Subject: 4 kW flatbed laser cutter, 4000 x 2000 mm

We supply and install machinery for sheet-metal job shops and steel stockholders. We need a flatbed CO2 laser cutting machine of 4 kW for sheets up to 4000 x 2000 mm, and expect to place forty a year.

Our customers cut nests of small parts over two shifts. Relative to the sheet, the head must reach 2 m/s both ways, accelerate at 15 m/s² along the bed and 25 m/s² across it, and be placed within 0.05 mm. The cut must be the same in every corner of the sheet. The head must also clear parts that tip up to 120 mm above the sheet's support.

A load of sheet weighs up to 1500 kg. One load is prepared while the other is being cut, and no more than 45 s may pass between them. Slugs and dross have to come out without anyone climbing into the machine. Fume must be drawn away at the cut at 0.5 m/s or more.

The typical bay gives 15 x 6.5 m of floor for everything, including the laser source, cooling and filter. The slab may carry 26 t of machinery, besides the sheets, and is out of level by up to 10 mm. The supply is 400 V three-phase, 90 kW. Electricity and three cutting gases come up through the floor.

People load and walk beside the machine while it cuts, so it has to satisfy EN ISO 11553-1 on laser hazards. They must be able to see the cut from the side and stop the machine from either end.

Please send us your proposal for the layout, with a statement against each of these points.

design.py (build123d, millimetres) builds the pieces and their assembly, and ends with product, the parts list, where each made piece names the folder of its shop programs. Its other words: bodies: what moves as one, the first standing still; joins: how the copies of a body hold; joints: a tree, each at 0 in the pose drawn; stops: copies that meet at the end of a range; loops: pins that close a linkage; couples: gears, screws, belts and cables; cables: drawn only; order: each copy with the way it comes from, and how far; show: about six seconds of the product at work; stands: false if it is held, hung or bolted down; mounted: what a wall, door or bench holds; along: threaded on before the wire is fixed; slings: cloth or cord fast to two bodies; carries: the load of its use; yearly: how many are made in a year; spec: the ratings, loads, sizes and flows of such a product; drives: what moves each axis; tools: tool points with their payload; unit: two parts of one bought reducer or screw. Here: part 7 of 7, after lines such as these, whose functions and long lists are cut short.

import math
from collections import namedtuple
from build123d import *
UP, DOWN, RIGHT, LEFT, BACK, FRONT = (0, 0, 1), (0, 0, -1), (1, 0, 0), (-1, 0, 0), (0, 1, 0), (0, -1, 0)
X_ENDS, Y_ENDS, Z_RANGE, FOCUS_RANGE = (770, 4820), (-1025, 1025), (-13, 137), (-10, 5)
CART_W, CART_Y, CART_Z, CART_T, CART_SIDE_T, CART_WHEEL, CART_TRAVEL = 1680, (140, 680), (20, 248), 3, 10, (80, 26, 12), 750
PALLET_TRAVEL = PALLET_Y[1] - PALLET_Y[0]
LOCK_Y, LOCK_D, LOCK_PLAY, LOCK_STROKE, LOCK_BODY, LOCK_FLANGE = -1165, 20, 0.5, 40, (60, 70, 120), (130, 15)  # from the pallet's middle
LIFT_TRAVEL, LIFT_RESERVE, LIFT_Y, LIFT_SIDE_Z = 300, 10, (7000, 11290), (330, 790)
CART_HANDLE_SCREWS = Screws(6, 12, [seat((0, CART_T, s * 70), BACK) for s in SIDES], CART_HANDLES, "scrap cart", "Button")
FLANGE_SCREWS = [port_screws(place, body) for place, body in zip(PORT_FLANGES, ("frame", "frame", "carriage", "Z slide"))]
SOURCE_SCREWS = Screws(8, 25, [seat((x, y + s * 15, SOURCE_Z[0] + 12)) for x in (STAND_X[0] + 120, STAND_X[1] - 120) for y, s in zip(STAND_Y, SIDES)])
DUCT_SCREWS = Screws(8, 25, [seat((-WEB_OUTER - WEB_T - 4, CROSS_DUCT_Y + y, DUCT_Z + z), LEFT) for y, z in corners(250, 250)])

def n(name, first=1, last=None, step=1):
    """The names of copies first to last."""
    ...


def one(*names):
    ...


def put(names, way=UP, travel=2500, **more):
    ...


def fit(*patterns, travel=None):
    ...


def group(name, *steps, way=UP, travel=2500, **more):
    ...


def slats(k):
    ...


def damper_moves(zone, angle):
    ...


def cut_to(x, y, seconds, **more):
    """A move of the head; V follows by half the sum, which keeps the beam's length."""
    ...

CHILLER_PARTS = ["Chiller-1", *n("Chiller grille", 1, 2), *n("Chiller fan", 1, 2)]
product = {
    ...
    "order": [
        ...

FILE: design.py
        *group("scrap cart", put(one("Cart shell")), *[put(n(name, first, last), way, 100) for name, count in (("Cart side", 1), ("Cart wheel", 2)) for first, last, way in ((1, count, LEFT), (count + 1, 2 * count, RIGHT))],
               put(n("Handle", 3, 4), FRONT, 100), fit(CART_HANDLE_SCREWS), way=FRONT, travel=CART_TRAVEL),
        *put(one("Port bellows"), LEFT, 60), *fit(FLANGE_SCREWS[0]),
        *group("resonator", put(n("Stand sole", 1, 4)), put(n("Stand leg", 1, 4)), put(n("Stand brace", 1, 2)), put(n("Stand bearer", 1, 2)),
               put(n("Lock nut M20", 11, 14), UP, 50), put(n("Levelling bolt", 11, 14), UP, 150), put(n("Levelling pad", 11, 14), DOWN, 100), put(one("Resonator")), fit(SOURCE_SCREWS),
               group("source tube", put(one("Source tube")), put(one("Tube flange"), LEFT, 100), way=RIGHT, travel=100), fit(FLANGE_SCREWS[1]), way=LEFT, travel=600),
        *put(one("Fume duct"), LEFT, 600), *fit(DUCT_SCREWS), *put(one("Dust collector", "Filter door"), BACK, 600), *put(CHILLER_PARTS, LEFT, 600),
    ],
    "show": [
        {"move": {"Z": 60, "focus": 4}, "seconds": 0.3},
        cut_to(-1400, 600, 0.9, conveyor=60, **damper_moves(0, 90), **damper_moves(1, 90)),
        {"move": {"Z": 0, "focus": -6}, "seconds": 0.3},
        cut_to(-700, 600, 0.5, conveyor=100, **damper_moves(0, 0), **damper_moves(2, 90)), cut_to(-700, -400, 0.5, conveyor=140),
        cut_to(-1400, -400, 0.5, conveyor=180, **damper_moves(0, 90), **damper_moves(2, 0)), cut_to(-1400, 600, 0.5, conveyor=220),
        {"move": {"Z": Z_RANGE[1], "focus": 0, **damper_moves(0, 0), **damper_moves(1, 0)}, "seconds": 0.4},
        cut_to(1800, 800, 1.5, **{"lift": LIFT_TRAVEL, "bed lock": LOCK_STROKE, "lower lock": LOCK_STROKE}),
        {"move": {"exchange": PALLET_TRAVEL}, "seconds": 2},
        {"move": {"lower lock": 0}, "seconds": 0.2},
    ],
    "stands": False,
    # Wall panels are anchored to the floor. Corner plates and post feet are anchored too, over their jacks and on grout, which isn't drawn. The pads, console, power pack, chiller and dust collector only stand on it by their weight
    "mounted": [*n("Levelling pad", 1, 14), *n("Jack pad", 1, 16), *n("Left panel", 1, 3), *n("Right panel", 1, 5),
                *one("Partition", "Console partition", "Beam panel", "Duct panel", "End panel", "Rear left panel", "Rear low panel", "Console back", "Power pack", "Chiller", "Dust collector")],
    "carries": [{"on": slats(0), "newtons": 15000}],
    "spec": {"size": [13490, 5770, None], "grams": 23900e3, "volts": 400, "watts": 90000},
}
